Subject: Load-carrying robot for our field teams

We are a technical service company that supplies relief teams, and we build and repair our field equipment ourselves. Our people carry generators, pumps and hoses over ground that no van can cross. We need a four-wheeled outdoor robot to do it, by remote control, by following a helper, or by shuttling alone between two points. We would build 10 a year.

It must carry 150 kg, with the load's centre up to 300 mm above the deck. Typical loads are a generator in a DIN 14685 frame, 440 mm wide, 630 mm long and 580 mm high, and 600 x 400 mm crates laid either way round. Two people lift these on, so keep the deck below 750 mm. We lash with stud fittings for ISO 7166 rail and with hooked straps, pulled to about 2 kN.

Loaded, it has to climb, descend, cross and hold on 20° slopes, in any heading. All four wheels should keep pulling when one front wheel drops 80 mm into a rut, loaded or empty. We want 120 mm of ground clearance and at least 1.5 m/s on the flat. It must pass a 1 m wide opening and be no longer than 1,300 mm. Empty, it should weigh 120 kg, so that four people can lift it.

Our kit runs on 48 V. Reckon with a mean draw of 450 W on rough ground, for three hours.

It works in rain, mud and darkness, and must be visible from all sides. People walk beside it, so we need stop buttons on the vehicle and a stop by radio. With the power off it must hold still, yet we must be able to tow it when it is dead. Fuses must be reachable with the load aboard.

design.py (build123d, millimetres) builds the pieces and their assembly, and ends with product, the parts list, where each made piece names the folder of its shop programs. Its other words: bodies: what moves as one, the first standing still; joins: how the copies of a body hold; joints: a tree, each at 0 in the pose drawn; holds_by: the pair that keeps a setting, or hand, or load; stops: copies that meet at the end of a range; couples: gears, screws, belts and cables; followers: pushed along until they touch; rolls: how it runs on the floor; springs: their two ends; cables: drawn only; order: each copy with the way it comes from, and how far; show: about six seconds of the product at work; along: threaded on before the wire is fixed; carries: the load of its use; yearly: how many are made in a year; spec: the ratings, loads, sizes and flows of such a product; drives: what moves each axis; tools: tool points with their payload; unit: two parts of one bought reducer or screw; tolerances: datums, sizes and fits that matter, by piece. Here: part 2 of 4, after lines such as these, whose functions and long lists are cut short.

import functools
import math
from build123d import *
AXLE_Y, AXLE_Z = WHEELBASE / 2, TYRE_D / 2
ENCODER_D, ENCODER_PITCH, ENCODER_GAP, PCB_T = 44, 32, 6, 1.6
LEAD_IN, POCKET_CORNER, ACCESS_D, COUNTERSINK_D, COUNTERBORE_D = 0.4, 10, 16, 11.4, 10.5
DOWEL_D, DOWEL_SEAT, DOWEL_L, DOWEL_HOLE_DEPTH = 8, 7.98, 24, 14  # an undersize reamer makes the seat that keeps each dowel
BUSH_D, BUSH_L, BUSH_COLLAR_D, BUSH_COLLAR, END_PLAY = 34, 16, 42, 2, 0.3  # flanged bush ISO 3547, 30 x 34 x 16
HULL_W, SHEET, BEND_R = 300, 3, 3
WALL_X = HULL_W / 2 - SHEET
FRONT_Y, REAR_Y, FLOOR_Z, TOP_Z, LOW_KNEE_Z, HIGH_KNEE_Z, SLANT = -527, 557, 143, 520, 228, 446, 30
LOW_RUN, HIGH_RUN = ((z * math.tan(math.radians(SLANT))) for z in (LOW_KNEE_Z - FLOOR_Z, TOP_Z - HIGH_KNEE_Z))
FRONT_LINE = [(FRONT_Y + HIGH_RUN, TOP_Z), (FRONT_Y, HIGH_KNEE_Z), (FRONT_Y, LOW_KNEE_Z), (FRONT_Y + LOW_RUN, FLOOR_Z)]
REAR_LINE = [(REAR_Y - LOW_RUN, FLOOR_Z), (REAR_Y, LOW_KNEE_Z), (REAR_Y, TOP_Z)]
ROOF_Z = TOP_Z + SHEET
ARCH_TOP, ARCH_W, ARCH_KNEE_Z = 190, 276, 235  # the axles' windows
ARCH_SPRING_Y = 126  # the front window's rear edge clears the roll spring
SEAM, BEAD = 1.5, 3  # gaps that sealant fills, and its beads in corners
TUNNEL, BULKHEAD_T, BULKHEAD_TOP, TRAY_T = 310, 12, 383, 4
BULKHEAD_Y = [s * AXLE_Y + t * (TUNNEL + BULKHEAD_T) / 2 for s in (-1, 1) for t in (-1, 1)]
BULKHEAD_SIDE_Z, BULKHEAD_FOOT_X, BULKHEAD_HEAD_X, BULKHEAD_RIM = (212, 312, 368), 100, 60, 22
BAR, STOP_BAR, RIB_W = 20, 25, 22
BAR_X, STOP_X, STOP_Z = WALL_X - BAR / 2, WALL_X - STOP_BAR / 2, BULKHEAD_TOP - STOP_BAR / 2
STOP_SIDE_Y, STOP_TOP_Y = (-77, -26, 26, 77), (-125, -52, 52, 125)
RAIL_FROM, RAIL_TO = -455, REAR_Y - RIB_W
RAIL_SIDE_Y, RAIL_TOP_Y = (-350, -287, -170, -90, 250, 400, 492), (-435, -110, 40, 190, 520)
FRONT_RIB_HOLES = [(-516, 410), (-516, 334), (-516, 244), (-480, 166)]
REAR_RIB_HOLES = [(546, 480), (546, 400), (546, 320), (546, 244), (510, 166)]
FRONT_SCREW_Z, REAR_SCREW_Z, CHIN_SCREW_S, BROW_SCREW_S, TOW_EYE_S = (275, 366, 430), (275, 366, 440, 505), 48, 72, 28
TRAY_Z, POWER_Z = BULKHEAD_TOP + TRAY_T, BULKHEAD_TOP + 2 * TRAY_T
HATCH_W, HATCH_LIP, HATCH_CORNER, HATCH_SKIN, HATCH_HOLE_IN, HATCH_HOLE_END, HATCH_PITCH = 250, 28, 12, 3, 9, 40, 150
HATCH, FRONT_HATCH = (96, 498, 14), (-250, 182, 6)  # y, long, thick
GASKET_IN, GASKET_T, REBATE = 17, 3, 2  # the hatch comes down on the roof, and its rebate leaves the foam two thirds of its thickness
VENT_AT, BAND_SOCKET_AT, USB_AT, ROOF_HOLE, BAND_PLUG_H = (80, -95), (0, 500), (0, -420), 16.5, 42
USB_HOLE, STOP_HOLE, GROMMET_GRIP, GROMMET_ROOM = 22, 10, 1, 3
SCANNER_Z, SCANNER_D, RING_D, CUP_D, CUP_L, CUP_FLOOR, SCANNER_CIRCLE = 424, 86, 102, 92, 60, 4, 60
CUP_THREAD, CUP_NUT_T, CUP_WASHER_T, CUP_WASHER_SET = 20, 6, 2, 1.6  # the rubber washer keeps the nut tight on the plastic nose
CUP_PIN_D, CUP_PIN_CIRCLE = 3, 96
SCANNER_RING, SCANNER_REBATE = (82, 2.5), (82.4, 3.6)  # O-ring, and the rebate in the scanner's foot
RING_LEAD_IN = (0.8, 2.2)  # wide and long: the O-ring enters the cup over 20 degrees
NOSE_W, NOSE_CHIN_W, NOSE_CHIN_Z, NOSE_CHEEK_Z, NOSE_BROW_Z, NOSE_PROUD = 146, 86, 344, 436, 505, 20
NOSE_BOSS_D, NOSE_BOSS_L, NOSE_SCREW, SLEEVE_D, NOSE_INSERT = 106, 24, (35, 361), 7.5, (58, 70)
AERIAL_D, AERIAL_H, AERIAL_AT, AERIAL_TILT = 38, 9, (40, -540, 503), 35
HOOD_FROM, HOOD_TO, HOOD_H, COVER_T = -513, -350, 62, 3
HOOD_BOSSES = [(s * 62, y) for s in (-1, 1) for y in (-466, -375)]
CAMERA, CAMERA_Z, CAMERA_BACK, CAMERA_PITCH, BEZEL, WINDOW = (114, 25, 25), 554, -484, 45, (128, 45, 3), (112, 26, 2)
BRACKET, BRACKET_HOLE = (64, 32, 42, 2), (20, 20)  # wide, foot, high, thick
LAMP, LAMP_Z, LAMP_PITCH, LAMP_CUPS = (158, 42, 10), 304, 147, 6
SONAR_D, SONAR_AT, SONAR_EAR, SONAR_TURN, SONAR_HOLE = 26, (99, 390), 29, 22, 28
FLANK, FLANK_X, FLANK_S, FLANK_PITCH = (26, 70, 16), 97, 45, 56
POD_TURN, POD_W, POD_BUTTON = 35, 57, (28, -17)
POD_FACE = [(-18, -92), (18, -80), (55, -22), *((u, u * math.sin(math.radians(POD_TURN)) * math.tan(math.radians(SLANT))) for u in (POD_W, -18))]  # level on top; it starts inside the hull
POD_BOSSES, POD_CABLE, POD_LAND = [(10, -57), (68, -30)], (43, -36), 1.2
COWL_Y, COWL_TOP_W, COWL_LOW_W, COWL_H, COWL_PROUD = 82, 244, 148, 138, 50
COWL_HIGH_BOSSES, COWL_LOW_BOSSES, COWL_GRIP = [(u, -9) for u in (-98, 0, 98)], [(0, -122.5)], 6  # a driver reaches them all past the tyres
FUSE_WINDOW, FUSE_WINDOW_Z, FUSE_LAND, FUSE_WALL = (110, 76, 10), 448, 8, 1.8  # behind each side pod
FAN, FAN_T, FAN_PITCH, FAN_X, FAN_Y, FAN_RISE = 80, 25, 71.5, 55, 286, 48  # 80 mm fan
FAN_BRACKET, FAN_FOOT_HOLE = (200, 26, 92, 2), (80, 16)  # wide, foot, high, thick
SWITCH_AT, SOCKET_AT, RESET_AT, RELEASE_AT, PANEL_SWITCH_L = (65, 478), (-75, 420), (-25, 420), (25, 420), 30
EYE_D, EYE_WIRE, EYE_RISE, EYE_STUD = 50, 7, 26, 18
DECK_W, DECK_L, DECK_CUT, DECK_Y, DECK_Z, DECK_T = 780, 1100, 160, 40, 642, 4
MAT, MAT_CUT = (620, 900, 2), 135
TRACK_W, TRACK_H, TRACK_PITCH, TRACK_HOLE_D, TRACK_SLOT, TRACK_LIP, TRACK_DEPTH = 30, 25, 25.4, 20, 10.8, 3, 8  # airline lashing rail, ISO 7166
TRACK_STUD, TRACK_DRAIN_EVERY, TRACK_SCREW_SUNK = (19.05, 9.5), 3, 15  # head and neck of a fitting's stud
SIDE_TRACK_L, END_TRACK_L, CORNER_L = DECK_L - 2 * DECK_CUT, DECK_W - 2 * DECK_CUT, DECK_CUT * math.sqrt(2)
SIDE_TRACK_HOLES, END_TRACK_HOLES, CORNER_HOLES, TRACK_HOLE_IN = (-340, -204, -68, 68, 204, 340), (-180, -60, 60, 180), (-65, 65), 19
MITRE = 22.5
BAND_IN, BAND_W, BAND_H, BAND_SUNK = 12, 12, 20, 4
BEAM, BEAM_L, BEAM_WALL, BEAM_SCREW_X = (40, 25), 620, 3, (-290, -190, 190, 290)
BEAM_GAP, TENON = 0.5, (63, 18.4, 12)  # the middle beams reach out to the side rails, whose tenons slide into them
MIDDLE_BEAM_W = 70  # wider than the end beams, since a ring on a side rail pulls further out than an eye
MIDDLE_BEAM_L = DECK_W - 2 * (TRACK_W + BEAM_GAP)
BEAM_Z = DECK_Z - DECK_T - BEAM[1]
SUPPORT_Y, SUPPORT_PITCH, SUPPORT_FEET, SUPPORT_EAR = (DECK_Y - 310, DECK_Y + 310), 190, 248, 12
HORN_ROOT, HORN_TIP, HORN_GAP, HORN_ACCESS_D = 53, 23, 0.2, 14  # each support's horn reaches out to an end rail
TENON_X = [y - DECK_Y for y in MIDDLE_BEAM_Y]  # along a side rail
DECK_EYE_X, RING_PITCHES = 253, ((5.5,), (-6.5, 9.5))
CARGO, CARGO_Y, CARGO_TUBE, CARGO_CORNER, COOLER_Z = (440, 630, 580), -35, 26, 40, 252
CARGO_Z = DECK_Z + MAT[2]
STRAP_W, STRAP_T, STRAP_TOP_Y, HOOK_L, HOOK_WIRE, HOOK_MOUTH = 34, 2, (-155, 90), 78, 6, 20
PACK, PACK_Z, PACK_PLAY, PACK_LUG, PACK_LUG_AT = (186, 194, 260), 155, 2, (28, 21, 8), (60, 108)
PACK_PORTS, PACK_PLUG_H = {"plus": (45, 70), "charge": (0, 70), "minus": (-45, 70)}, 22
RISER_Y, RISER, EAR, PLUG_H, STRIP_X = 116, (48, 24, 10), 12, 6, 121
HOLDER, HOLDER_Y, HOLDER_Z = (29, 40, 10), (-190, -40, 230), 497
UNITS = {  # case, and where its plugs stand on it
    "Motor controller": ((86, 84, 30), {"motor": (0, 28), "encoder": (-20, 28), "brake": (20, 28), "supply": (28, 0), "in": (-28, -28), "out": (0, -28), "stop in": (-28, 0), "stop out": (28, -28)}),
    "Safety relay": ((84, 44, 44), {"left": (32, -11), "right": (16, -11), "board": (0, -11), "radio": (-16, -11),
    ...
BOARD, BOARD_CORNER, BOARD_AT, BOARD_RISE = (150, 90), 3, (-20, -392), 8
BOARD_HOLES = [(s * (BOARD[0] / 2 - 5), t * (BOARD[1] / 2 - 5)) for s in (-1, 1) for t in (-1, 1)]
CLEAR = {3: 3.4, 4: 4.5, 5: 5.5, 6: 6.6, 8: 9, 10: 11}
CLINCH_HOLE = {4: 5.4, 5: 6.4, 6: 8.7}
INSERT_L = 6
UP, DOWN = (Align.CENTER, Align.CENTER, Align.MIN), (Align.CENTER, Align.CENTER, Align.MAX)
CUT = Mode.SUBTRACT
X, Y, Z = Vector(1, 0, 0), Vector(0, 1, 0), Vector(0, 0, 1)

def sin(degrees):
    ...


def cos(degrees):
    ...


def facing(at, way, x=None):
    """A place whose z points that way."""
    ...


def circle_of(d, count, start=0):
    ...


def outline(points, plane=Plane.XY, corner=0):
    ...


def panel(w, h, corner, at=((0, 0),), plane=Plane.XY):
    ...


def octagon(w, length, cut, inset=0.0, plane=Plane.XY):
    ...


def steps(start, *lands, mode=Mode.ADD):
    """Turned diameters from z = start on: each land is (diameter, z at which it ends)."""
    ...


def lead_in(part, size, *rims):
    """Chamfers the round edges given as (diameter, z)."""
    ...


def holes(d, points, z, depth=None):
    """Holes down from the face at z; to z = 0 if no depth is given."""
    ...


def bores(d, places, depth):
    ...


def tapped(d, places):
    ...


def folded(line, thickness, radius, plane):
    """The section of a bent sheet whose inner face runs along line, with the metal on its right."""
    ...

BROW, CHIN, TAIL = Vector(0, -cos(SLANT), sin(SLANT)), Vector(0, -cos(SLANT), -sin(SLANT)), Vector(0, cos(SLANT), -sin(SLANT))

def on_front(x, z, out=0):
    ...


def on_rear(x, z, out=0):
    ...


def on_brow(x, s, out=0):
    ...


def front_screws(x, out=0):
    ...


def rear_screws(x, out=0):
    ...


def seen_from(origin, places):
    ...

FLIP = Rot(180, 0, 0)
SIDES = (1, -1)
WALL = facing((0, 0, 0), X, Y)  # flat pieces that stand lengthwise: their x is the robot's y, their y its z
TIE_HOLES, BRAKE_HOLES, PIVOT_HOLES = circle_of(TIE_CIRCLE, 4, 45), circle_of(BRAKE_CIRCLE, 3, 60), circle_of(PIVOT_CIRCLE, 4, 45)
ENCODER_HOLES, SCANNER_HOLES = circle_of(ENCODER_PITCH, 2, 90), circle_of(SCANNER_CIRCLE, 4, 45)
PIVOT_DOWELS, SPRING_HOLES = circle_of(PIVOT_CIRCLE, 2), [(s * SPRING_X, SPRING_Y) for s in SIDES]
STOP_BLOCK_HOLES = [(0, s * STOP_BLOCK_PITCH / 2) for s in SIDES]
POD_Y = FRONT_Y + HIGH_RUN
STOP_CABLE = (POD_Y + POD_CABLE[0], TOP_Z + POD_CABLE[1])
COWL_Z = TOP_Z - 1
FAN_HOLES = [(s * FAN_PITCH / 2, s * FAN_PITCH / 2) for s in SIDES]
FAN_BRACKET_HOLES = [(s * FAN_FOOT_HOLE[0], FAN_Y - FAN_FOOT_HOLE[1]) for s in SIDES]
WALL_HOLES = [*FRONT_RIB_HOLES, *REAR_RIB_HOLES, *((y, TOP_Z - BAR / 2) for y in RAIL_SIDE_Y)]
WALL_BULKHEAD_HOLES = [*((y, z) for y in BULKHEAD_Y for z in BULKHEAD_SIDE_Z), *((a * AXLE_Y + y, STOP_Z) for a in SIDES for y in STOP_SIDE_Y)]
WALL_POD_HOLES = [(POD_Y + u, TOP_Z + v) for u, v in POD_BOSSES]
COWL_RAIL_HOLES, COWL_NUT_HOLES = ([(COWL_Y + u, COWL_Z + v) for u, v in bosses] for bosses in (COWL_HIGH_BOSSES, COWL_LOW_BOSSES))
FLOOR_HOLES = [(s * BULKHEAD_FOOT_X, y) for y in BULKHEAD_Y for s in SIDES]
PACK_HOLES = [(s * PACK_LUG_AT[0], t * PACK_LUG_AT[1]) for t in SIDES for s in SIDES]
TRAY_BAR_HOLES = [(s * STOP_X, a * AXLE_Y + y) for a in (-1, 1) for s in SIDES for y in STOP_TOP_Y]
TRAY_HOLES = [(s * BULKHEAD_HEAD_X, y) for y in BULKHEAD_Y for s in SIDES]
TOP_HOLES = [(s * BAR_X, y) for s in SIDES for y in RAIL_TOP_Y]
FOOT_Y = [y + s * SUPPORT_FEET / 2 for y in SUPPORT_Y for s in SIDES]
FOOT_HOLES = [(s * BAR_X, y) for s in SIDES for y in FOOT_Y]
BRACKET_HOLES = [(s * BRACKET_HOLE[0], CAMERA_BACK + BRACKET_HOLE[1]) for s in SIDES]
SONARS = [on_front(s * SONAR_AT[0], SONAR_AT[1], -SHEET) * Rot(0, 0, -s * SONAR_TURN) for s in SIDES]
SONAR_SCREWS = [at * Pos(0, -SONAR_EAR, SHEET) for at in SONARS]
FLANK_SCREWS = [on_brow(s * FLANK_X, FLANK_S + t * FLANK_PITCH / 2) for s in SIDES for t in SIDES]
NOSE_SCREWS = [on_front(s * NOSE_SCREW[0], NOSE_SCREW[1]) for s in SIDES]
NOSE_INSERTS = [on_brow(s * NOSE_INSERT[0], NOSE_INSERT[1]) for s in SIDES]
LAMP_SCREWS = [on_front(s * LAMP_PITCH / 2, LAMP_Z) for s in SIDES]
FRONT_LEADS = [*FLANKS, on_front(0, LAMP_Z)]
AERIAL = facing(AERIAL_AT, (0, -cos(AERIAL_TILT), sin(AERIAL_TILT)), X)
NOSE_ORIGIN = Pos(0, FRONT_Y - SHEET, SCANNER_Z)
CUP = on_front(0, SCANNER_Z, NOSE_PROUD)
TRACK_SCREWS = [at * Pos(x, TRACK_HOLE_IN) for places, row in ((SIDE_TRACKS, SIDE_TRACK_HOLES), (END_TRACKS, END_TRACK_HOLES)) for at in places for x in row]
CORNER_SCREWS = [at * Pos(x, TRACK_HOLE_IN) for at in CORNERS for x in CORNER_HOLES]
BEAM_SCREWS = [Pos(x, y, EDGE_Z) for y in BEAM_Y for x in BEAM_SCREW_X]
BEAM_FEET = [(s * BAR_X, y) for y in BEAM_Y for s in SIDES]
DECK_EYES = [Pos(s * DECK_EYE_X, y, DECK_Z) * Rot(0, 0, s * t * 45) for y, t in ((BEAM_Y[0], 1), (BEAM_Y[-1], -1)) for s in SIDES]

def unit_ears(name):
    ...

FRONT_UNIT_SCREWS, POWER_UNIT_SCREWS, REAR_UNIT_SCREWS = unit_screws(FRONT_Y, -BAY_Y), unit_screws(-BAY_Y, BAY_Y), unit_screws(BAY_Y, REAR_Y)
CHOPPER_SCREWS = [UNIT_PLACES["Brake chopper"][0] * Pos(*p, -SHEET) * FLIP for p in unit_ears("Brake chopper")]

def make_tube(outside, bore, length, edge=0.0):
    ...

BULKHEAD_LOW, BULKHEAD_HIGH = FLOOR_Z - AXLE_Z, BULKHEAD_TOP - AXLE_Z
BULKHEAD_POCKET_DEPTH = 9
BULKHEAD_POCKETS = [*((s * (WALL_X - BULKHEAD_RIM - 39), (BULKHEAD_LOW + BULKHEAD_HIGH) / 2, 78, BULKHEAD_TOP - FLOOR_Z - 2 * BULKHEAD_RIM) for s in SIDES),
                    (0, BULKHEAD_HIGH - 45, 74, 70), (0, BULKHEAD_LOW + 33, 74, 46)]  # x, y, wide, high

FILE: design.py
def bulkhead(bolted):
    with BuildPart() as part:
        extrude(panel(2 * WALL_X, BULKHEAD_TOP - FLOOR_Z, 0, [(0, (BULKHEAD_LOW + BULKHEAD_HIGH) / 2)]), BULKHEAD_T)
        for x, y, w, h in BULKHEAD_POCKETS:
            extrude(panel(w, h, POCKET_CORNER, [(x, y)], Plane.XY.offset(BULKHEAD_T)), -BULKHEAD_POCKET_DEPTH, mode=CUT)
        holes(BUSH_D, [(0, 0)], BULKHEAD_T)
        if bolted:
            holes(CLEAR[8], PIVOT_HOLES, BULKHEAD_T)
            holes(DOWEL_SEAT, PIVOT_DOWELS, BULKHEAD_T)
        tapped(6, [facing((s * WALL_X, z - AXLE_Z, BULKHEAD_T / 2), X * s) for s in SIDES for z in BULKHEAD_SIDE_Z])
        tapped(6, [facing((s * x, y, BULKHEAD_T / 2), way) for s in SIDES for x, y, way in ((BULKHEAD_FOOT_X, BULKHEAD_LOW, -Y), (BULKHEAD_HEAD_X, BULKHEAD_HIGH, Y))])
    return part.part


def make_pivot_bulkhead():
    return bulkhead(False)


def make_axle_bulkhead():
    return bulkhead(True)


STOP_BAR_L = TUNNEL - 2 * BEAD


def make_stop_bar():
    with BuildPart() as part:
        Box(STOP_BAR, STOP_BAR_L, STOP_BAR)
        bores(6, [facing((STOP_BAR / 2, y, 0), X) for y in STOP_SIDE_Y], STOP_BAR)
        holes(6, [*STOP_BLOCK_HOLES, *((0, y) for y in STOP_TOP_Y)], STOP_BAR / 2, STOP_BAR)
    return part.part


def make_top_rail():
    with BuildPart() as part:
        with Locations((0, (RAIL_FROM + RAIL_TO) / 2)):
            Box(BAR, RAIL_TO - RAIL_FROM - 1, BAR)
        bores(6, [facing((BAR / 2, y, 0), X) for y in RAIL_SIDE_Y], BAR)
        bores(5, [facing((BAR / 2, y, 0), X) for y, _ in COWL_RAIL_HOLES], BAR)
        holes(6, [(0, y) for y in RAIL_TOP_Y], BAR / 2, BAR)
        holes(8, [(0, y) for y in FOOT_Y], BAR / 2, BAR)
    return part.part


def knee_corners(sketch):
    return [v for v in sketch.vertices() if v.X in (FRONT_Y, REAR_Y) and v.Y in (LOW_KNEE_Z, HIGH_KNEE_Z)]


def rib(points, side_holes, screws, eyes):
    with BuildPart() as part:
        with BuildSketch() as shape:
            add(outline(points))
            fillet(knee_corners(shape), BEND_R + 1)
        extrude(amount=BAR)
        holes(6, side_holes, BAR)
        tapped(6, seen_from(WALL, screws))
        if eyes:
            tapped(8, seen_from(WALL, eyes))
    return part.part


def make_front_rib():
    back, butt = FRONT_Y + RIB_W, BULKHEAD_Y[0] - BULKHEAD_T / 2 - 0.5
    inside = [(butt, FLOOR_Z), (butt, FLOOR_Z + 38), (back, LOW_KNEE_Z + 12), (back, HIGH_KNEE_Z - 20), (POD_Y, HIGH_KNEE_Z + 4), (POD_Y, TOP_Z - 42), (RAIL_FROM, TOP_Z - 24), (RAIL_FROM, TOP_Z)]
    return rib(FRONT_LINE + inside, FRONT_RIB_HOLES, front_screws(BAR / 2, -SHEET), [on_brow(BAR / 2, TOW_EYE_S, -SHEET)])


def make_rear_rib():
    inside = [(RAIL_TO, TOP_Z), (RAIL_TO, LOW_KNEE_Z + 8), (REAR_Y - LOW_RUN - 28, FLOOR_Z)]
    return rib(REAR_LINE + inside, REAR_RIB_HOLES, rear_screws(BAR / 2, -SHEET), [])


def tray(low, high, screws):
    """A tray between two y, with the tapped holes of its units."""
    with BuildPart() as part:
        extrude(panel(2 * (WALL_X - SEAM), high - low, 1, [(0, (low + high) / 2)]), TRAY_T)
        holes(CLEAR[6], [p for p in TRAY_HOLES if low < p[1] < high], TRAY_T)
        holes(4, [(at.position.X, at.position.Y) for at in screws], TRAY_T)
    return part.part


TRAY_OVER = 9


def make_front_tray():
    with BuildPart() as part:
        add(tray(BULKHEAD_Y[0] - TRAY_OVER, BULKHEAD_Y[1] + TRAY_OVER, FRONT_UNIT_SCREWS))
        holes(CLEAR[6], TRAY_BAR_HOLES, TRAY_T)
        holes(4.2, [(BOARD_AT[0] + x, BOARD_AT[1] + y) for x, y in BOARD_HOLES], TRAY_T)
    return part.part


def make_rear_tray():
    with BuildPart() as part:
        add(tray(BULKHEAD_Y[2] - TRAY_OVER, BULKHEAD_Y[3] + TRAY_OVER, REAR_UNIT_SCREWS))
        holes(CLEAR[6], TRAY_BAR_HOLES, TRAY_T)
        holes(4, FAN_BRACKET_HOLES, TRAY_T)
    return part.part


def make_power_tray():
    with BuildPart() as part:  # the battery hangs in its window
        add(tray(BULKHEAD_Y[1] - TRAY_OVER, BULKHEAD_Y[2] + TRAY_OVER, POWER_UNIT_SCREWS))
        extrude(panel(PACK[0] + 2 * PACK_PLAY, PACK[1] + 2 * PACK_PLAY, 8), TRAY_T, mode=CUT)
        extrude(panel(*RISER, [(0, s * RISER_Y) for s in SIDES]), TRAY_T, mode=CUT)
        holes(CLINCH_HOLE[6], PACK_HOLES, TRAY_T)
    return part.part


FAN_SEATS = [facing((s * FAN_X, 0, FAN_RISE), Y, X) for s in SIDES]


def make_fan_bracket():
    w, foot, high, t = FAN_BRACKET
    with BuildPart() as part:
        extrude(folded([(-foot, t), (-t, t), (-t, high)], t, t, Plane.YZ), w / 2, both=True)
        holes(CLEAR[4], [(x, y - FAN_Y) for x, y in FAN_BRACKET_HOLES], t)
        bores(FAN - 4, FAN_SEATS, t)
        bores(CLINCH_HOLE[4], [at * Pos(*p) for at in FAN_SEATS for p in FAN_HOLES], t)
    return part.part


# ======== Skin
def hull_outline(inset):
    with BuildSketch() as shape:
        add(outline(FRONT_LINE + REAR_LINE))
        fillet(knee_corners(shape), BEND_R)
        if inset:
            offset(amount=-inset, kind=Kind.INTERSECTION)
    return shape.sketch


def arch(y, rear):
    """An axle's window, whose top ends that far behind the axle."""
    low, top, half = FLOOR_Z - 30, BULKHEAD_TOP - STOP_BAR, ARCH_W / 2
    return outline([(y + half, low), (y + half, ARCH_KNEE_Z), (y + rear, top), (y - ARCH_TOP / 2, top), (y - half, ARCH_KNEE_Z), (y - half, low)], corner=12)


def make_side_wall():
    with BuildPart() as part:
        extrude(hull_outline(SEAM), SHEET, dir=Z)
        extrude(arch(-AXLE_Y, ARCH_SPRING_Y), SHEET, dir=Z, mode=CUT)
        extrude(arch(AXLE_Y, ARCH_TOP / 2), SHEET, dir=Z, mode=CUT)
        holes(CLEAR[6], WALL_HOLES + WALL_BULKHEAD_HOLES, SHEET)
        holes(CLEAR[4], WALL_POD_HOLES, SHEET)
        holes(CLEAR[5], COWL_RAIL_HOLES, SHEET)
        holes(CLINCH_HOLE[5], COWL_NUT_HOLES, SHEET)
        holes(STOP_HOLE, [STOP_CABLE], SHEET)
        extrude(panel(*FUSE_WINDOW, [(COWL_Y, FUSE_WINDOW_Z)]), SHEET, mode=CUT)
    return part.part


def make_hull_sealant():
    (brow, _), *_, (chin, _) = FRONT_LINE
    tail, lap, drop = REAR_LINE[0][0], SHEET * cos(SLANT), SHEET * sin(SLANT)
    across = [[(brow, TOP_Z), (brow + SEAM, TOP_Z), (brow + SEAM, ROOF_Z), (brow - lap, TOP_Z + drop)], [(REAR_Y - SEAM, TOP_Z), (REAR_Y + SHEET, TOP_Z), (REAR_Y - SEAM, ROOF_Z)],
              *([(y, FLOOR_Z), (y + s * SEAM, FLOOR_Z), (y + s * SEAM, FLOOR_Z - SHEET), (y - s * lap, FLOOR_Z - drop)] for y, s in ((chin, 1), (tail, -1)))]
    with BuildPart() as part:
        with BuildSketch(Plane.YZ.offset(WALL_X), Plane.YZ.offset(-HULL_W / 2)):  # round each wall
            add(hull_outline(0))
            add(hull_outline(SEAM), mode=CUT)
            with Locations((-AXLE_Y, FLOOR_Z), (AXLE_Y, FLOOR_Z)):
                Rectangle(ARCH_W, 4 * SEAM, mode=CUT)
        extrude(amount=SHEET)
        for points in across:  # at both ends of floor and roof
            extrude(outline(points, Plane.YZ), HULL_W / 2, both=True)
        for y in (-AXLE_Y, AXLE_Y):  # in the tunnels, round each bulkhead and between tray and walls
            with BuildSketch(Plane.XZ.offset(-y - TUNNEL / 2), Plane.XZ.offset(TUNNEL / 2 - BEAD - y)):
                with Locations((0, (FLOOR_Z + BULKHEAD_TOP) / 2)):
                    Rectangle(2 * WALL_X, BULKHEAD_TOP - FLOOR_Z)
                    Rectangle(2 * (WALL_X - BEAD), BULKHEAD_TOP - FLOOR_Z - 2 * BEAD, mode=CUT)
            extrude(amount=BEAD)
            extrude(panel(SEAM, TUNNEL + 2 * BULKHEAD_T, 0, [(s * (WALL_X - SEAM / 2), y) for s in SIDES], Plane.XY.offset(BULKHEAD_TOP)), TRAY_T)
    return part.part


FRONT_ORIGIN, REAR_ORIGIN = Pos(0, FRONT_Y, LOW_KNEE_Z), Pos(0, REAR_Y, LOW_KNEE_Z)


def make_front_plate():
    def pierce(d, places):
        bores(d, seen_from(FRONT_ORIGIN, places), SHEET)

    gap, knee, low = NOSE_BOSS_D + 2, HIGH_KNEE_Z - LOW_KNEE_Z, SCANNER_Z - LOW_KNEE_Z
    with BuildPart() as part:
        extrude(folded([(y - FRONT_Y, z - LOW_KNEE_Z) for y, z in FRONT_LINE], SHEET, BEND_R, Plane.YZ), HULL_W / 2, both=True)
        pierce(CLEAR[6], [at for s in SIDES for at in front_screws(s * BAR_X)])
        pierce(CLEAR[8], [on_brow(s * BAR_X, TOW_EYE_S) for s in SIDES])
        pierce(STOP_HOLE, FRONT_LEADS)
        pierce(CLEAR[4], NOSE_INSERTS + LAMP_SCREWS)
        pierce(CLINCH_HOLE[4], FLANK_SCREWS)
        pierce(CLINCH_HOLE[5], NOSE_SCREWS)
        pierce(CLEAR[3], SONAR_SCREWS)
        pierce(SONAR_HOLE, [at * Pos(0, 0, SHEET) for at in SONARS])
        pierce(gap, [on_front(0, SCANNER_Z)])  # the scanner's opening runs on through the bend
        with Locations((0, 0, low)):
            Box(gap, 30, knee - low + 15, align=UP, mode=CUT)
        extrude(panel(gap, 64, 12, plane=Plane(FRONT_ORIGIN.inverse() * on_brow(0, 22))), -SHEET, mode=CUT)
    return part.part


def make_rear_plate():
    with BuildPart() as part:
        extrude(folded([(y - REAR_Y, z - LOW_KNEE_Z) for y, z in REAR_LINE], SHEET, BEND_R, Plane.YZ), HULL_W / 2, both=True)
        bores(CLEAR[6], seen_from(REAR_ORIGIN, [at for s in SIDES for at in rear_screws(s * BAR_X)]), SHEET)
        bores(22.5, seen_from(REAR_ORIGIN, [*(on_rear(*p) for p in (SWITCH_AT, SOCKET_AT, RESET_AT, RELEASE_AT)), *REAR_STOPS]), SHEET)
        bores(CLEAR[4], seen_from(REAR_ORIGIN, CHOPPER_SCREWS), SHEET)
    return part.part


def make_floor():
    front, rear = FRONT_Y + LOW_RUN, REAR_Y - LOW_RUN
    with BuildPart() as part:
        extrude(panel(HULL_W, rear - front - 2 * SEAM, 0, [(0, (front + rear) / 2)]), SHEET)
        holes(CLEAR[6], FLOOR_HOLES, SHEET)
        extrude(panel(190, 56, 20, [(0, s * AXLE_Y + k * 92) for s in SIDES for k in (-1, 0, 1)]), SHEET, mode=CUT)  # mud falls out under the axles
    return part.part


def hatch_size(length, inset=0):
    return HATCH_W - 2 * inset, length - 2 * inset


def hatch_holes(length):
    run = length - 2 * HATCH_HOLE_END
    gaps = math.ceil(run / HATCH_PITCH)
    return [(s * (HATCH_W / 2 - HATCH_HOLE_IN), run * (k / gaps - 0.5)) for s in (-1, 1) for k in range(gaps + 1)]


def hatch_screws(size):
    return [(x, size[0] + y) for x, y in hatch_holes(size[1])]


def make_top_plate():
    front, rear = FRONT_Y + HIGH_RUN + SEAM, REAR_Y - SEAM
    with BuildPart() as part:
        extrude(panel(HULL_W, rear - front, 0, [(0, (front + rear) / 2)]), SHEET)
        for y, length, _ in (HATCH, FRONT_HATCH):
            extrude(panel(*hatch_size(length, HATCH_LIP), HATCH_CORNER, [(0, y)]), SHEET, mode=CUT)
        holes(CLEAR[6], TOP_HOLES, SHEET)
        holes(CLEAR[8], FOOT_HOLES, SHEET)
        holes(CLEAR[4], HOOD_BOSSES + BRACKET_HOLES, SHEET)
        holes(CLINCH_HOLE[5], hatch_screws(HATCH) + hatch_screws(FRONT_HATCH), SHEET)
        holes(ROOF_HOLE, [BAND_SOCKET_AT], SHEET)
        holes(USB_HOLE, [USB_AT], SHEET)
    return part.part


def lid(size):
    _, length, t = size
    with BuildPart() as part:  # the screws stand outside the gasket
        extrude(panel(*hatch_size(length), HATCH_CORNER), t)
        extrude(panel(*hatch_size(length, GASKET_IN), HATCH_CORNER), REBATE, mode=CUT)
        extrude(panel(*hatch_size(length, HATCH_LIP), HATCH_CORNER), t - HATCH_SKIN, mode=CUT)
        holes(CLEAR[5], hatch_holes(length), t)
    return part.part


VENT_HOLE = (VENT_AT[0], VENT_AT[1] - HATCH[0])


def make_hatch():
    with BuildPart() as part:
        add(lid(HATCH))
        holes(ROOF_HOLE, [VENT_HOLE], HATCH[2])
    return part.part


def make_front_hatch():
    return lid(FRONT_HATCH)


def lid_gasket(size):
    with BuildPart() as part:
        extrude(panel(*hatch_size(size[1], GASKET_IN + 1), HATCH_CORNER), GASKET_T)
        extrude(panel(*hatch_size(size[1], HATCH_LIP - 1), HATCH_CORNER), GASKET_T, mode=CUT)
    return part.part


def make_hatch_gasket():
    return lid_gasket(HATCH)


def make_front_gasket():
    return lid_gasket(FRONT_HATCH)


def make_nose():
    chin, cheek, brow, top, knee = (z - SCANNER_Z for z in (NOSE_CHIN_Z, NOSE_CHEEK_Z, NOSE_BROW_Z, ROOF_Z, HIGH_KNEE_Z + SHEET * math.tan(math.radians(SLANT / 2))))
    half = [(NOSE_CHIN_W / 2, chin), (NOSE_W / 2, cheek), (NOSE_W / 2, top + 20)]
    ledge, back = HOOD_FROM - FRONT_Y + SHEET, (top - 2 - knee) * math.tan(math.radians(SLANT))
    with BuildPart() as part:
        extrude(outline([*half, *((-x, z) for x, z in half[::-1])], Plane.XZ, 7), 60, both=True)
        extrude(outline([(-NOSE_PROUD, chin - 5), (0, chin - 5), (0, knee), (back, top - 2), (back, top), (ledge, top), (-NOSE_PROUD, brow)], Plane.YZ), NOSE_W, both=True, mode=Mode.INTERSECT)
        fillet(part.faces().sort_by(Axis.Y)[0].edges(), 3)
        with Locations(facing((0, 0, 0), Y)):
            Cylinder(NOSE_BOSS_D / 2, NOSE_BOSS_L, align=UP)
        bores(CUP_D + 1, seen_from(NOSE_ORIGIN, [CUP]), NOSE_PROUD + NOSE_BOSS_L)
        bores(SLEEVE_D + 0.3, seen_from(NOSE_ORIGIN, [at * FLIP for at in NOSE_SCREWS]), NOSE_PROUD)
        bores(5, seen_from(NOSE_ORIGIN, [at * FLIP for at in NOSE_INSERTS]), INSERT_L + 3)
        bores(AERIAL_D + 3, seen_from(NOSE_ORIGIN, [AERIAL * FLIP]), 25)
        bores(7, seen_from(NOSE_ORIGIN, [AERIAL]), 45)
    return part.part


def make_scanner_cup():
    bore, (flare, lead) = SCANNER_D + 0.4, RING_LEAD_IN
    with BuildPart() as part:  # thread M92 x 1.5 at the closed end
        steps(-CUP_L, (CUP_D, 0), (RING_D, 3))
        steps(-CUP_L, (24, CUP_FLOOR - CUP_L), (bore, 3), mode=CUT)
        with Locations((0, 0, 3)):
            Cone(bore / 2, bore / 2 + flare, lead, align=DOWN, mode=CUT)
        lead_in(part, 1, (RING_D, 3), (CUP_D, -CUP_L))
        holes(CLEAR[4], SCANNER_HOLES, CUP_FLOOR - CUP_L, CUP_FLOOR)
        holes(CUP_PIN_D, circle_of(CUP_PIN_CIRCLE, 4, 45), 3)  # for a pin spanner
    return part.part


def make_scanner_nut():
    with BuildPart() as part:
        add(make_tube(NOSE_BOSS_D, CUP_D, CUP_NUT_T))
        lead_in(part, 0.5, (NOSE_BOSS_D, 0), (NOSE_BOSS_D, CUP_NUT_T))
        holes(3, circle_of((NOSE_BOSS_D + CUP_D) / 2, 2), CUP_NUT_T)  # for a pin spanner
    return part.part


def make_scanner():
    length, rise, r = CUP_L - CUP_FLOOR + 3, 22, SCANNER_D / 2 - 1
    foot, step = SCANNER_REBATE
    with BuildPart() as part:
        with BuildSketch(Plane.XZ):
            with BuildLine():
                Polyline((0, length + rise), (0, 0), (foot / 2, 0), (foot / 2, step), (SCANNER_D / 2, step), (SCANNER_D / 2, length), (r, length))
                RadiusArc((r, length), (0, length + rise), -(r * r + rise * rise) / (2 * rise))
            make_face()
        revolve(axis=Axis.Z)
        holes(4, SCANNER_HOLES, 8)
    return part.part


def make_o_ring(bore, cord):
    with BuildPart() as part:
        Torus((bore + cord) / 2, cord / 2)
    return part.part


def make_aerial():
    with BuildPart() as part:
        steps(0, (AERIAL_D, AERIAL_H))
        fillet(part.edges().sort_by(Axis.Z)[-1], 4)
    return part.part


def make_camera_hood():
    length, window = HOOD_TO - HOOD_FROM, Plane.XZ.shift_origin((0, 0, CAMERA_Z - ROOF_Z))
    with BuildPart() as part:
        extrude(outline([(0, 0), (length, 0), (length, HOOD_H - 20), (length - 20, HOOD_H), (0, HOOD_H)], Plane.YZ), NOSE_W / 2, both=True)
        fillet([e for e in part.edges() if e.center().Z > 1], 4)
        t = COVER_T
        extrude(outline([(t, 0), (length - t, 0), (length - t, HOOD_H - 21.5), (length - 21.5, HOOD_H - t), (t, HOOD_H - t)], Plane.YZ), NOSE_W / 2 - t, both=True, mode=CUT)
        bosses = [(x, y - HOOD_FROM) for x, y in HOOD_BOSSES]
        extrude(panel(18, 13, 3, bosses), HOOD_H - t + 1)
        holes(5, bosses, INSERT_L + 3)
        extrude(panel(BEZEL[0] + 0.8, BEZEL[1] + 0.8, 3, plane=window), -1, mode=CUT)
        extrude(panel(WINDOW[0] - 6, WINDOW[1] - 5, 3, plane=window), -t, mode=CUT)
    return part.part


def make_camera_bezel():
    with BuildPart() as part:
        extrude(panel(*BEZEL[:2], 3), BEZEL[2])
        extrude(panel(WINDOW[0] + 0.4, WINDOW[1] + 0.4, 2), BEZEL[2], mode=CUT)
    return part.part


def make_camera_window():
    with BuildPart() as part:
        extrude(panel(*WINDOW[:2], 2), WINDOW[2])
    return part.part


CAMERA_HOLES = [(s * CAMERA_PITCH / 2, 0) for s in SIDES]


def make_depth_camera():
    w, h, depth = CAMERA
    with BuildPart() as part:
        extrude(panel(w, h, 10), depth)
        holes(10, [(x, 0) for x in (-44, -10, 44)], depth, 3)
        holes(14, [(10, 0)], depth, 3)
        holes(3, CAMERA_HOLES, 6)
    return part.part


def make_camera_bracket():
    w, foot, high, t = BRACKET
    with BuildPart() as part:
        extrude(folded([(t, high), (t, t), (foot, t)], t, t, Plane.YZ), w / 2, both=True)
        holes(CLINCH_HOLE[4], [(x, y - CAMERA_BACK) for x, y in BRACKET_HOLES], t)
        bores(CLEAR[3], [facing((x, t, CAMERA_Z - ROOF_Z), Y) for x, _ in CAMERA_HOLES], t)
    return part.part


def pod_face(side=1):
    """The face of a stop pod: the front plate's upper slant, turned outward."""
    return Plane(origin=(0, 0, 0), x_dir=X * cos(POD_TURN) - BROW * side * sin(POD_TURN), z_dir=BROW * cos(POD_TURN) + X * side * sin(POD_TURN))

def pod_prism(wall, corner):
    """The pod's face, less a wall all round, drawn back into the hull."""
    face, back = pod_face(), Vector(-sin(SLANT), cos(SLANT), 0)
    with BuildSketch(face) as shape:
        add(outline(POD_FACE))
        if wall:
            offset(amount=-wall - 0.5)
    with BuildPart() as part:
        extrude(shape.sketch.moved(Pos(back * (wall / -back.dot(face.z_dir)))), 150, dir=back)
        fillet(part.edges(), corner)
    return part.part


def make_left_stop_pod():
    skin, hollow = pod_prism(0, 2.5), pod_prism(COVER_T, 1.5)
    with BuildPart() as room:
        add(hollow)
        extrude(panel(14, 60, 6, [(u, v - 23) for u, v in POD_BOSSES], Plane.YZ), POD_W, both=True, mode=CUT)  # ribs for the inserts
    with BuildPart() as part:
        add(skin)
        add(room.part, mode=CUT)
        split(bisect_by=Plane.YZ.offset(POD_LAND))
        extrude(part.faces().sort_by(Axis.X)[0], POD_LAND, dir=-X)
        bores(5, [facing((0, u, v), -X) for u, v in POD_BOSSES], INSERT_L + 2)
        bores(22.6, [pod_face().location * Pos(*POD_BUTTON)], COVER_T + 1)  # 22 mm panel hole
    return part.part


def make_right_stop_pod():
    left = make_left_stop_pod()
    with BuildPart() as part:
        add(left)
        mirror(about=Plane.YZ, mode=Mode.REPLACE)
    return part.part


def make_stop_collar():
    with BuildPart() as part:
        steps(-17, (20, -10), (22, 0), (36, 3))
        lead_in(part, 1.5, (36, 3))
    return part.part


def make_stop_button():
    with BuildPart() as part:
        steps(3, (16, 7), (28, 16))
        fillet(part.edges().sort_by(Axis.Z)[-1], 6)
    return part.part


def make_panel_nut(thread, flats):
    with BuildPart() as part:
        with BuildSketch():
            RegularPolygon(flats / 2, 6, major_radius=False)
            Circle(thread / 2, mode=CUT)
        extrude(amount=4)
    return part.part


def fuse_window(margin, z=0):
    """The wall's window, grown by a margin all round."""
    w, h, corner = FUSE_WINDOW
    return panel(w + 2 * margin, h + 2 * margin, corner + margin, [(0, FUSE_WINDOW_Z - COWL_Z)], Plane.XY.offset(z))


def make_side_pod():
    shape = [(-COWL_TOP_W / 2, 0), (-COWL_LOW_W / 2, -COWL_H), (COWL_LOW_W / 2, -COWL_H), (COWL_TOP_W / 2, 0)]
    bosses = COWL_HIGH_BOSSES + COWL_LOW_BOSSES
    with BuildPart() as part:  # the cover over the fuses
        extrude(outline(shape, corner=7), COWL_PROUD, dir=Z)
        fillet(part.faces().sort_by(Axis.Z)[-1].edges(), 3)
        with BuildSketch():
            add(outline(shape, corner=7))
            offset(amount=-COVER_T)
        extrude(amount=COWL_PROUD - COVER_T, dir=Z, mode=CUT)
        extrude(fuse_window(FUSE_LAND, REBATE), COVER_T)  # a flared collar presses the gasket on the wall, and the screws stand outside it
        extrude(fuse_window(FUSE_LAND, REBATE + COVER_T), FUSE_LAND, taper=40)
        extrude(fuse_window(FUSE_WALL, REBATE), COWL_PROUD - REBATE - 1)
        extrude(fuse_window(0), COWL_PROUD - COVER_T, mode=CUT)
        with Locations(*[(*p, COWL_PROUD - COWL_GRIP) for p in bosses]):  # each grips a sleeve, which takes its screw's load to the wall
            Cylinder(SLEEVE_D, COWL_GRIP - 1, align=UP)
        holes(SLEEVE_D, bosses, COWL_PROUD, COWL_GRIP)
    return part.part


def make_pod_gasket():
    with BuildPart() as part:
        extrude(fuse_window(FUSE_LAND - 1), GASKET_T)
        extrude(fuse_window(1), GASKET_T, mode=CUT)
    return part.part


def make_lamp():
    w, h, t = LAMP
    with BuildPart() as part:
        extrude(panel(w, h, 5), t)
        fillet(part.faces().sort_by(Axis.Z)[-1].edges(), 1.5)
        extrude(panel(w - 20, h - 18, 3, plane=Plane.XY.offset(t)), -4, mode=CUT)
        holes(4, [(s * LAMP_PITCH / 2, 0) for s in SIDES], t - 1.5)
        holes(STOP_HOLE + 6, [(0, 0)], GROMMET_ROOM)
    return part.part


def make_lamp_reflector():
    w, h, _ = LAMP
    with BuildPart() as part:
        extrude(panel(w - 20, h - 18, 3), 4)
        with GridLocations((w - 22) / LAMP_CUPS, 0, LAMP_CUPS, 1):
            with Locations((0, 0, 4)):
                Cone(3, 10, 3.2, align=DOWN, mode=CUT)
    return part.part


def make_ultrasonic_sensor():
    with BuildPart() as part:
        steps(-24, (SONAR_D + 6, 0), (SONAR_D, SHEET + 2))
        steps(SHEET + 1, (SONAR_D - 9, SHEET + 2), mode=CUT)
        extrude(panel(12, SONAR_EAR + 6, 5, [(0, -SONAR_EAR / 2 - 3)]), -7)
        holes(3, [(0, -SONAR_EAR)], 0, 7)
    return part.part


def make_flank_sensor():
    w, length, h = FLANK
    with BuildPart() as part:
        extrude(panel(w, length, 8), 4)
        extrude(outline([(-21, 4), (21, 4), (13, h), (-15, h)], Plane.YZ), w / 2 - 1, both=True)
        fillet(part.faces().sort_by(Axis.Z)[-1].edges(), 2)
        holes(9, [(0, -3)], h, 1.5)
        holes(CLEAR[4], [(0, s * FLANK_PITCH / 2) for s in SIDES], 4)
        holes(STOP_HOLE + 6, [(0, 0)], GROMMET_ROOM)
    return part.part


def make_eye():
    with BuildPart() as part:
        steps(-EYE_STUD, (8, 0), (20, 5))
        with Locations((0, 0, EYE_RISE)):
            Torus((EYE_D - EYE_WIRE) / 2, EYE_WIRE / 2, rotation=(90, 0, 0))
    return part.part


def make_vent():
    with BuildPart() as part:
        steps(-8, (16, 0), (15, 6), (21, 12))
        lead_in(part, 2, (21, 12))
        with BuildSketch():
            RegularPolygon(9.5, 6, major_radius=False)
        extrude(amount=3.5)
        steps(-8, (10, 3), mode=CUT)
    return part.part


def make_band_socket():
    with BuildPart() as part:
        steps(-12, (16, 0), (22, 3), (16, 13))
    return part.part


def make_band_plug():
    with BuildPart() as part:
        steps(5, (20, 19), (15, BAND_PLUG_H))
        steps(5, (16, 13), mode=CUT)
        lead_in(part, 2, (15, BAND_PLUG_H))
    return part.part


def make_grommet(hole, cable):
    with BuildPart() as part:
        steps(-2.5, (hole + 2.4, 0), (hole + GROMMET_GRIP, SHEET), (hole + 4, SHEET + 2.5))
        steps(-2.5, (hole - 4, 1), (cable, SHEET), (hole - 4, SHEET + 2.5), mode=CUT)  # its membrane closes on the cable
        fillet(part.faces().sort_by(Axis.Z)[0].edges() + part.faces().sort_by(Axis.Z)[-1].edges(), 1)
    return part.part


def make_edge_trim(size):
    w, h, corner = size
    with BuildPart() as part:
        extrude(panel(w + 2, h + 2, corner + 1), -1)
        extrude(panel(w, h, corner), TRAY_T)
        extrude(panel(w + 8, h + 8, corner + 4, plane=Plane.XY.offset(TRAY_T)), 1.5)
        extrude(panel(w - 3, h - 3, corner - 1.5), TRAY_T + 2, both=True, mode=CUT)
    return part.part


def make_cable_clip():
    w, h, length = HOLDER
    with BuildPart() as part:  # its foot is stuck to the top rail; the cables go in through the slit
        extrude(panel(w, h, 2, [(-w / 2, 0)], Plane.XZ), length / 2, both=True)
        extrude(panel(w - 3, h - 3, 1, [(-w / 2, 0)], Plane.XZ), length / 2, both=True, mode=CUT)
        extrude(panel(4, 2, 0, [(-w, h / 2 - 6)], Plane.XZ), length / 2, both=True, mode=CUT)
        with Locations((0, 0, h / 2)):
            Box(1.5, 2 * length, 17, align=(Align.MAX, Align.CENTER, Align.MAX))
    return part.part


SMALL_POLE = [(-14, 17), (0, -19)]  # the terminals for the converter's lead


def make_main_switch():
    with BuildPart() as part:
        steps(-38, (54, -SHEET), (22, 10), (14, 16))
        extrude(panel(8, 20, 3, plane=Plane.XY.offset(16)), 16)
        with Locations(*[(s * 15, 0, -38) for s in SIDES]):
            Cylinder(5, 8, align=DOWN)
        with Locations(*[(*p, -38) for p in SMALL_POLE]):
            Cylinder(2.5, 8, align=DOWN)
    return part.part


def make_charge_socket():
    with BuildPart() as part:
        steps(-24, (22, 0), (34, 3), (28, 16))
        lead_in(part, 2, (28, 16))
    return part.part


def make_panel_switch(key):
    with BuildPart() as part:
        steps(-PANEL_SWITCH_L, (20, -10), (22, 0), (30, 4), (20, 8))
        lead_in(part, 1.5, (30, 4))
        if key:
            extrude(panel(2.5, 20, 1, plane=Plane.XY.offset(8)), 20)
    return part.part


def make_fan():
    with BuildPart() as part:
        extrude(panel(FAN, FAN, 4), FAN_T)
        steps(0, (FAN - 4, FAN_T), mode=CUT)
        steps(2, (30, FAN_T))
        with BuildSketch(Plane.XY, Plane.XY.offset(FAN_T - 2)):  # finger guards
            for d in range(FAN - 14, 25, -14):
                Circle(d / 2)
                Circle(d / 2 - 2, mode=CUT)
            Rectangle(FAN - 2, 4)
            Rectangle(4, FAN - 2)
        extrude(amount=2)
        with PolarLocations(25, 7):
            with Locations((0, 0, 11)):
                Box(23, 20, 1.2, rotation=(35, 0, 0))
        holes(CLEAR[4], [(x, s * y) for x, y in FAN_HOLES for s in SIDES], FAN_T)
    return part.part


# ======== Deck
SUPPORT_H, HORN_L = BEAM_Z - ROOF_Z, SUPPORT_Y[0] - DECK_Y + DECK_L / 2 - TRACK_W - HORN_GAP


def make_deck_support():
    high, head, foot, beam = SUPPORT_H, SUPPORT_PITCH / 2 + 16, SUPPORT_FEET / 2 + 12, (SUPPORT_PITCH + BEAM[0]) / 2 + 1
    half, top = [(foot, 0), (foot, SUPPORT_EAR), (head, SUPPORT_EAR)], high + BEAM[1]
    horn = [(head, top - HORN_ROOT), (HORN_L, top - HORN_TIP), (HORN_L, top), (beam, top), (beam, high)]
    with BuildPart() as part:
        extrude(outline([*half, *horn, (-head, high), *((-u, v) for u, v in half[::-1])], corner=1), BAR, dir=Z)
        extrude(panel(SUPPORT_PITCH - 28, high - 26, 12, [(0, high / 2)]), BAR, mode=CUT)
        bores(CLEAR[8], [facing((s * SUPPORT_FEET / 2, SUPPORT_EAR, BAR / 2), Y) for s in SIDES], SUPPORT_EAR)
        bores(HORN_ACCESS_D, [facing((SUPPORT_FEET / 2, top, BAR / 2), Y)], HORN_ROOT + 1)  # the way to the foot's screw
        tapped(8, [facing((s * SUPPORT_PITCH / 2, high, BAR / 2), Y) for s in SIDES])
        tapped(6, [facing((HORN_L, top - TRACK_H / 2, BAR / 2), X)])
    return part.part


# Each screw clamps one wall of the beam; the tool comes through the other.
MIDDLE_BEAM_HOLES = [((-BAR_X, BAR_X), ACCESS_D, CLEAR[8]), (BEAM_SCREW_X, CLEAR[5], ACCESS_D)]
BEAM_HOLES = [*MIDDLE_BEAM_HOLES, ((-DECK_EYE_X, DECK_EYE_X), CLEAR[8], ACCESS_D + 4)]


def box_beam(w, length, rows):
    h = BEAM[1]
    with BuildPart() as part:
        Box(length, w, h, align=UP)
        with Locations((0, 0, BEAM_WALL)):
            Box(length, w - 2 * BEAM_WALL, h - 2 * BEAM_WALL, align=UP, mode=CUT)
        for xs, upper, lower in rows:
            holes(upper, [(x, 0) for x in xs], h, BEAM_WALL)
            holes(lower, [(x, 0) for x in xs], BEAM_WALL)
    return part.part


def make_deck_beam():
    return box_beam(BEAM[0], BEAM_L, BEAM_HOLES)


def make_middle_beam():
    return box_beam(MIDDLE_BEAM_W, MIDDLE_BEAM_L, MIDDLE_BEAM_HOLES)


def make_beam_tenon():
    w, h, length = TENON
    with BuildPart() as part:  # screwed to a side rail, it takes a strap's pull into the beam, past the deck plate
        extrude(panel(w, h, 1.5), length)
        holes(6, [(0, 0)], length)
    return part.part


def make_deck_plate():
    with BuildPart() as part:
        extrude(octagon(DECK_W, DECK_L, DECK_CUT), DECK_T)
        with Locations(*[(at.position.X, at.position.Y - DECK_Y, DECK_T) for at in TRACK_SCREWS + CORNER_SCREWS + BEAM_SCREWS]):
            CounterSinkHole(CLEAR[5] / 2, COUNTERSINK_D / 2, DECK_T, 90)
        holes(CLEAR[8], [(at.position.X, at.position.Y - DECK_Y) for at in DECK_EYES], DECK_T)
        holes(ACCESS_D, [(x, y - DECK_Y) for x, y in BEAM_FEET], DECK_T)  # the driver's way to the beams' screws
    return part.part


def make_deck_mat():
    with BuildPart() as part:
        extrude(octagon(*MAT[:2], MAT_CUT), MAT[2])
        holes(ACCESS_D, [(x, y - DECK_Y) for x, y in BEAM_FEET], MAT[2])
    return part.part


BAND_GROOVE = [(BAND_IN - 0.3, -TRACK_H), (BAND_IN - 0.3, BAND_SUNK - TRACK_H), (BAND_IN + BAND_W + 0.3, BAND_SUNK - TRACK_H), (BAND_IN + BAND_W + 0.3, -TRACK_H)]
T_SLOT = [(0, TRACK_SLOT / 2), (TRACK_LIP, TRACK_SLOT / 2), (TRACK_LIP, TRACK_HOLE_D / 2 + 0.1), (TRACK_DEPTH, TRACK_HOLE_D / 2 + 0.1)]
EDGE_SECTION = [(0, -TRACK_H), *BAND_GROOVE, (TRACK_W, -TRACK_H), (TRACK_W, 0), (0, 0)]
TRACK_SECTION = [*EDGE_SECTION, *((y, z - TRACK_H / 2) for y, z in T_SLOT), *((y, -z - TRACK_H / 2) for y, z in T_SLOT[::-1])]
EDGE_GAP = 0.5


def mitred(section, length):
    """A length of the deck's edge, cut to meet its neighbours."""
    half, run = length / 2 - EDGE_GAP, TRACK_W * math.tan(math.radians(MITRE))
    with BuildPart() as part:
        extrude(outline(section, Plane.YZ), half, both=True)
        extrude(outline([(-half, 0), (half, 0), (half - run, TRACK_W), (run - half, TRACK_W)]), TRACK_H + 1, both=True, mode=Mode.INTERSECT)
    return part.part


def scallops(length):
    count = int((length / 2 - 18) / TRACK_PITCH)
    return [k * TRACK_PITCH for k in range(-count, count + 1)]


def in_slot(xs, depth):
    return [facing((x, depth, -TRACK_H / 2), -Y) for x in xs]


def drains(length):
    return [x for x in scallops(length) if round(x / TRACK_PITCH) % TRACK_DRAIN_EVERY == 0]


def lashing_rail(length, screws, horns):
    blank = mitred(TRACK_SECTION, length)
    with BuildPart() as part:
        add(blank)
        bores(TRACK_HOLE_D, in_slot(scallops(length), 0), TRACK_LIP)
        bores(CLEAR[6], in_slot([*drains(length), *horns], TRACK_DEPTH), TRACK_W)  # mud and water leave the slot by those that take no screw
        bores(COUNTERBORE_D, in_slot(horns, TRACK_DEPTH), TRACK_SCREW_SUNK - TRACK_DEPTH)
        tapped(5, [Pos(x, TRACK_HOLE_IN) for x in screws])
    return part.part


def make_side_rail():
    return lashing_rail(SIDE_TRACK_L, SIDE_TRACK_HOLES, TENON_X)


def make_end_rail():
    return lashing_rail(END_TRACK_L, END_TRACK_HOLES, (-BAR_X, BAR_X))


def make_deck_corner():
    blank = mitred(EDGE_SECTION, CORNER_L)
    with BuildPart() as part:
        add(blank)
        holes(6, [(x, TRACK_HOLE_IN) for x in CORNER_HOLES], 0, 11)
    return part.part


def make_light_band():
    with BuildPart() as part:
        extrude(octagon(DECK_W, DECK_L, DECK_CUT, BAND_IN), BAND_H)
        extrude(octagon(DECK_W, DECK_L, DECK_CUT, BAND_IN + BAND_W), BAND_H, mode=CUT)
        fillet(part.faces().sort_by(Axis.Z)[0].edges(), 3)
    return part.part


def make_rail_ring():
    with BuildPart() as part:  # its foot sits behind the rail's lips
        steps(0.5 - TRACK_DEPTH, (TRACK_STUD[0], -TRACK_LIP), (TRACK_STUD[1], 0), (17, 12))
        lead_in(part, 1.5, (17, 12))
        with Locations((0, -18, 7)):
            Torus(20, 2.5)
    return part.part


# ======== Electrics
def make_battery():
    w, length, h = PACK
    with BuildPart() as part:
        extrude(panel(w, length, 8), h)
        fillet(part.faces().sort_by(Axis.Z)[-1].edges(), 4)
        extrude(panel(PACK_LUG[0], length + 2 * PACK_LUG[1], 6, [(s * PACK_LUG_AT[0], 0) for s in SIDES], Plane.XY.offset(POWER_Z - PACK_Z)), PACK_LUG[2])
        holes(CLEAR[6], PACK_HOLES, POWER_Z - PACK_Z + PACK_LUG[2], PACK_LUG[2])
        with BuildSketch(Plane.XZ):  # handle
            with Locations((0, h)):
                RectangleRounded(136, 84, 20)
                RectangleRounded(112, 64, 12, mode=CUT)
        extrude(amount=11, both=True)
        with Locations(*[(*p, h) for p in PACK_PORTS.values()]):
            Cylinder(9, PLUG_H, align=UP)
    return part.part


def make_battery_plug():
    with BuildPart() as part:  # it latches on its socket, and comes off at the push of a button
        steps(1, (24, PLUG_H + 8), (15, PLUG_H + PACK_PLUG_H))
        steps(1, (18, PLUG_H), mode=CUT)
        lead_in(part, 3, (24, PLUG_H + 8))
    return part.part


def make_unit(name, fins=0):
    (length, w, h), plugs = UNITS[name]
    with BuildPart() as part:
        extrude(panel(length, w, 3), h)
        chamfer(part.faces().sort_by(Axis.Z)[-1].edges(), 1.5)
        extrude(panel(length + 2 * EAR, min(w - 8, 40), 4), 3)
        holes(CLEAR[4], unit_ears(name), 3)
        if fins:
            extrude(panel(3, w, 0, [(7 * (k - (fins - 1) / 2), 0) for k in range(fins)], Plane.XY.offset(h)), -h / 3, mode=CUT)
        for x, y in plugs.values():
            extrude(panel(12, 10, 2, [(x, y)], Plane.XY.offset(h / 2)), h / 2 + PLUG_H)
    return part.part


def make_interface_board():
    with BuildPart() as part:
        extrude(panel(*BOARD, BOARD_CORNER), PCB_T)
        holes(3.2, BOARD_HOLES, PCB_T)
    return part.part


# ======== Cargo: a frame generator under two ratchet straps
CARGO_FRONT, CARGO_BAY, HANDLE_OUT = 45 - CARGO[1] / 2, 130, 24


def cargo_face(out=0):
    return Plane.XZ.offset(out - CARGO_FRONT)


def make_generator():
    w, length, h = CARGO
    side, nose = (w - CARGO_TUBE) / 2, -length / 2
    with BuildPart() as part:
        with BuildSketch(Plane.YZ.offset(side), mode=Mode.PRIVATE) as hoop:
            with Locations((0, h / 2)):
                RectangleRounded(length - CARGO_TUBE, h - CARGO_TUBE, CARGO_CORNER)
        with BuildSketch(Plane.XY.offset(h / 2)):
            with Locations((side, nose + CARGO_TUBE / 2)):
                Circle(CARGO_TUBE / 2)
        tube = sweep(path=hoop.sketch.wire(), mode=Mode.PRIVATE)
        extrude(panel(2 * side - 30, length - 65, 4, [(0, CARGO_FRONT + (length - 65) / 2)], Plane.XY.offset(40)), h - 60)  # casing
        with BuildSketch(Plane.YZ):  # top cover
            with Locations((0, h / 2)):
                RectangleRounded(length - 8, h - 8, CARGO_CORNER + 9)
            with Locations((0, 0)):
                Rectangle(length, 2 * (h - 46), mode=CUT)
        extrude(amount=side, both=True)
        extrude(outline([(nose + 8, 66), (nose + 36, 20), (-nose - 36, 20), (-nose - 22, 50), (CARGO_FRONT + 4, 50), (CARGO_FRONT + 4, 122), (nose + 18, 116)], Plane.YZ), side - 2, both=True)  # skid
        extrude(panel(2 * side, 36, 0, [(0, 360)], cargo_face(36)), -6)  # cross bar
        extrude(panel(68, 16, 7, [(93 * (k - 1.5), 360) for k in range(4)], cargo_face(36)), -6, mode=CUT)
        extrude(panel(212, 160, 6, [(-74, 465)], cargo_face()), 16)  # tank
        extrude(panel(length / 2 - 38, h - 150, 4, [(length / 4 + 3, h / 2 + 32)], Plane.YZ.offset(side - 16)), 14)  # side door
        extrude(panel(280, 470, 4, [(-118, 290)], Plane.YZ.offset(CARGO_BAY)), side - CARGO_BAY, mode=CUT)  # open bay
        with Locations(facing((0, CARGO_FRONT, COOLER_Z), -Y, X)):
            Cone(104, 88, 28, align=UP)
        bores(158, [facing((0, CARGO_FRONT - 28, COOLER_Z), -Y)], 3)
        mesh = [(12 * (i + 0.5), COOLER_Z + 12 * (k + 0.5)) for i in range(-6, 6) for k in range(-6, 6) if 20 < 12 * math.hypot(i + 0.5, k + 0.5) < 72]
        extrude(panel(8.5, 8.5, 0, mesh, cargo_face(25)), -14, mode=CUT)
        add(tube)
        add(tube.moved(Pos(-2 * side, 0, 0)))
        extrude(panel(64, 14, 4, [(-56, h - 44)], Plane.XZ.offset(-nose - 8)), 7)  # the top cover's latch
        door = Plane.YZ.offset(side - 2)
        extrude(panel(44, 6, 2, [(y, z + 12 * k) for y, z in ((255, 474), (232, 356)) for k in range(4)], door), -4, mode=CUT)  # louvres
        with Locations(*[facing((side - 2, y, z), X) for y, z in ((50, 246), (145, 246), (260, 246), (50, 520), (280, 124))],  # screws of door, cross bar and skid
                       *[facing((s * (side - 20), CARGO_FRONT - 36, 360 + t * 10), -Y) for s in SIDES for t in SIDES],
                       *[facing((s * side, nose + 1.5, z), -Y) for s in SIDES for z in (66, 112)]):
            Cylinder(4.5, 3, align=UP)
    return part.part


def make_generator_collar():
    return make_tube(244, 212, 10, 3)


def make_generator_cap():
    with BuildPart() as part:
        steps(0, (32, 8))
        fillet(part.edges().sort_by(Axis.Z)[-1], 4)
    return part.part


def make_generator_cover(w, h):
    with BuildPart() as part:
        extrude(panel(w, h, 4), 3)
        with GridLocations(w - 18, h - 18, 2, 2):
            Cylinder(4.5, 6, align=UP)
    return part.part


def make_generator_handle():
    with BuildPart() as part:
        steps(0, (30, 100), (34, 108), (24, 200))
        fillet(part.edges().sort_by(Axis.Z)[0], 6)
        with Locations(facing((0, -15, 184), Y)):
            Cylinder(10, 15 + HANDLE_OUT, align=UP)
        with Locations(facing((0, -15, 184), -Y)):  # the head of its pivot
            Cylinder(6, 3, align=UP)
    return part.part


def make_generator_panel():
    with BuildPart() as part:
        extrude(panel(250, 270, 6), 58)
        extrude(panel(96, 104, 4, [(-62, 70)], Plane.XY.offset(58)), -8, mode=CUT)
        holes(36, [(-70, -12), (70, 60)], 58, 14)
        with Locations((102, -73, 58)):  # a capped socket
            Cylinder(20, 18, align=UP)
    return part.part


def make_generator_socket():
    with BuildPart() as part:
        extrude(panel(74, 88, 10), 10)
        steps(10, (62, 24))
        lead_in(part, 4, (62, 24))
    return part.part


def make_generator_engine():
    with BuildPart() as part:
        extrude(panel(250, 180, 14), 46)
        extrude(panel(120, 5, 0, [(-50, 14 * k) for k in range(-4, 6)], Plane.XY.offset(46)), -14, mode=CUT)
        with Locations((66, 20, 46)):
            Cylinder(36, 22, align=UP)
        with Locations((-20, 56, 30)):  # oil filler
            Cylinder(16, 50, align=UP)
    return part.part


def hook_place(eye, top_y):
    """A hook hangs in the top of its eye and points along its strap."""
    centre = (eye * Pos(0, 0, EYE_RISE)).position
    pull = Vector(math.copysign(CARGO[0] / 2, centre.X), top_y, CARGO_Z + CARGO[2]) - centre
    pull = Vector(0, pull.Y, pull.Z).normalized()
    across = Plane(eye).x_dir
    rise = (pull - Plane(eye).y_dir * pull.dot(Plane(eye).y_dir)).normalized()
    return facing(centre + rise * (EYE_D / 2 - EYE_WIRE - HOOK_WIRE / 2 - 1.2), pull, pull.cross(across - rise * across.dot(rise)))


HOOKS = [hook_place(eye, STRAP_TOP_Y[k // 2]) for k, eye in enumerate(DECK_EYES)]


def make_hook():
    with BuildPart() as part:
        with BuildSketch(Plane.XZ, mode=Mode.PRIVATE) as loop:
            with Locations((0, HOOK_L / 2)):
                SlotOverall(HOOK_L, 26, rotation=90)
        with BuildSketch(Plane.XY.offset(HOOK_L / 2)):
            with Locations((13, 0)):
                Circle(HOOK_WIRE / 2)
        sweep(path=loop.sketch.wire())
        with Locations((13, 0, HOOK_MOUTH)):
            Box(12, 12, 18, mode=CUT)
    return part.part


def strap_line(k):
    """Where a strap leaves its hook, and where it turns over the generator's frame."""
    return (HOOKS[2 * k] * Pos(0, 0, HOOK_L)).position, Vector(CARGO[0] / 2, STRAP_TOP_Y[k], CARGO_Z + CARGO[2])


def make_strap(k):
    low, top = strap_line(k)
    start = low - Z * 5
    line = [(start.X, start.Z), (top.X - 0.7, top.Z), (0.7 - top.X, top.Z), (-start.X, start.Z)]
    half = STRAP_W / 2 * math.hypot(top.Y - low.Y, top.Z - low.Z) / (top.Z - low.Z)
    hook = make_hook()
    with BuildPart() as part:  # its ends are sewn round the hooks
        extrude(folded([(x, z - low.Z) for x, z in line], STRAP_T, CARGO_TUBE / 2, Plane.XZ), DECK_L, both=True)
        edge = [(low.Y, -8), (low.Y, 0), (top.Y, top.Z - low.Z - 14), (top.Y, top.Z - low.Z + 5)]
        extrude(outline([*((y - half, z) for y, z in edge), *((y + half, z) for y, z in edge[::-1])], Plane.YZ), DECK_W, both=True, mode=Mode.INTERSECT)
        with Locations(*[Pos(0, 0, -low.Z) * at for at in HOOKS[2 * k:2 * k + 2]]):
            add(hook, mode=CUT)
    return part.part
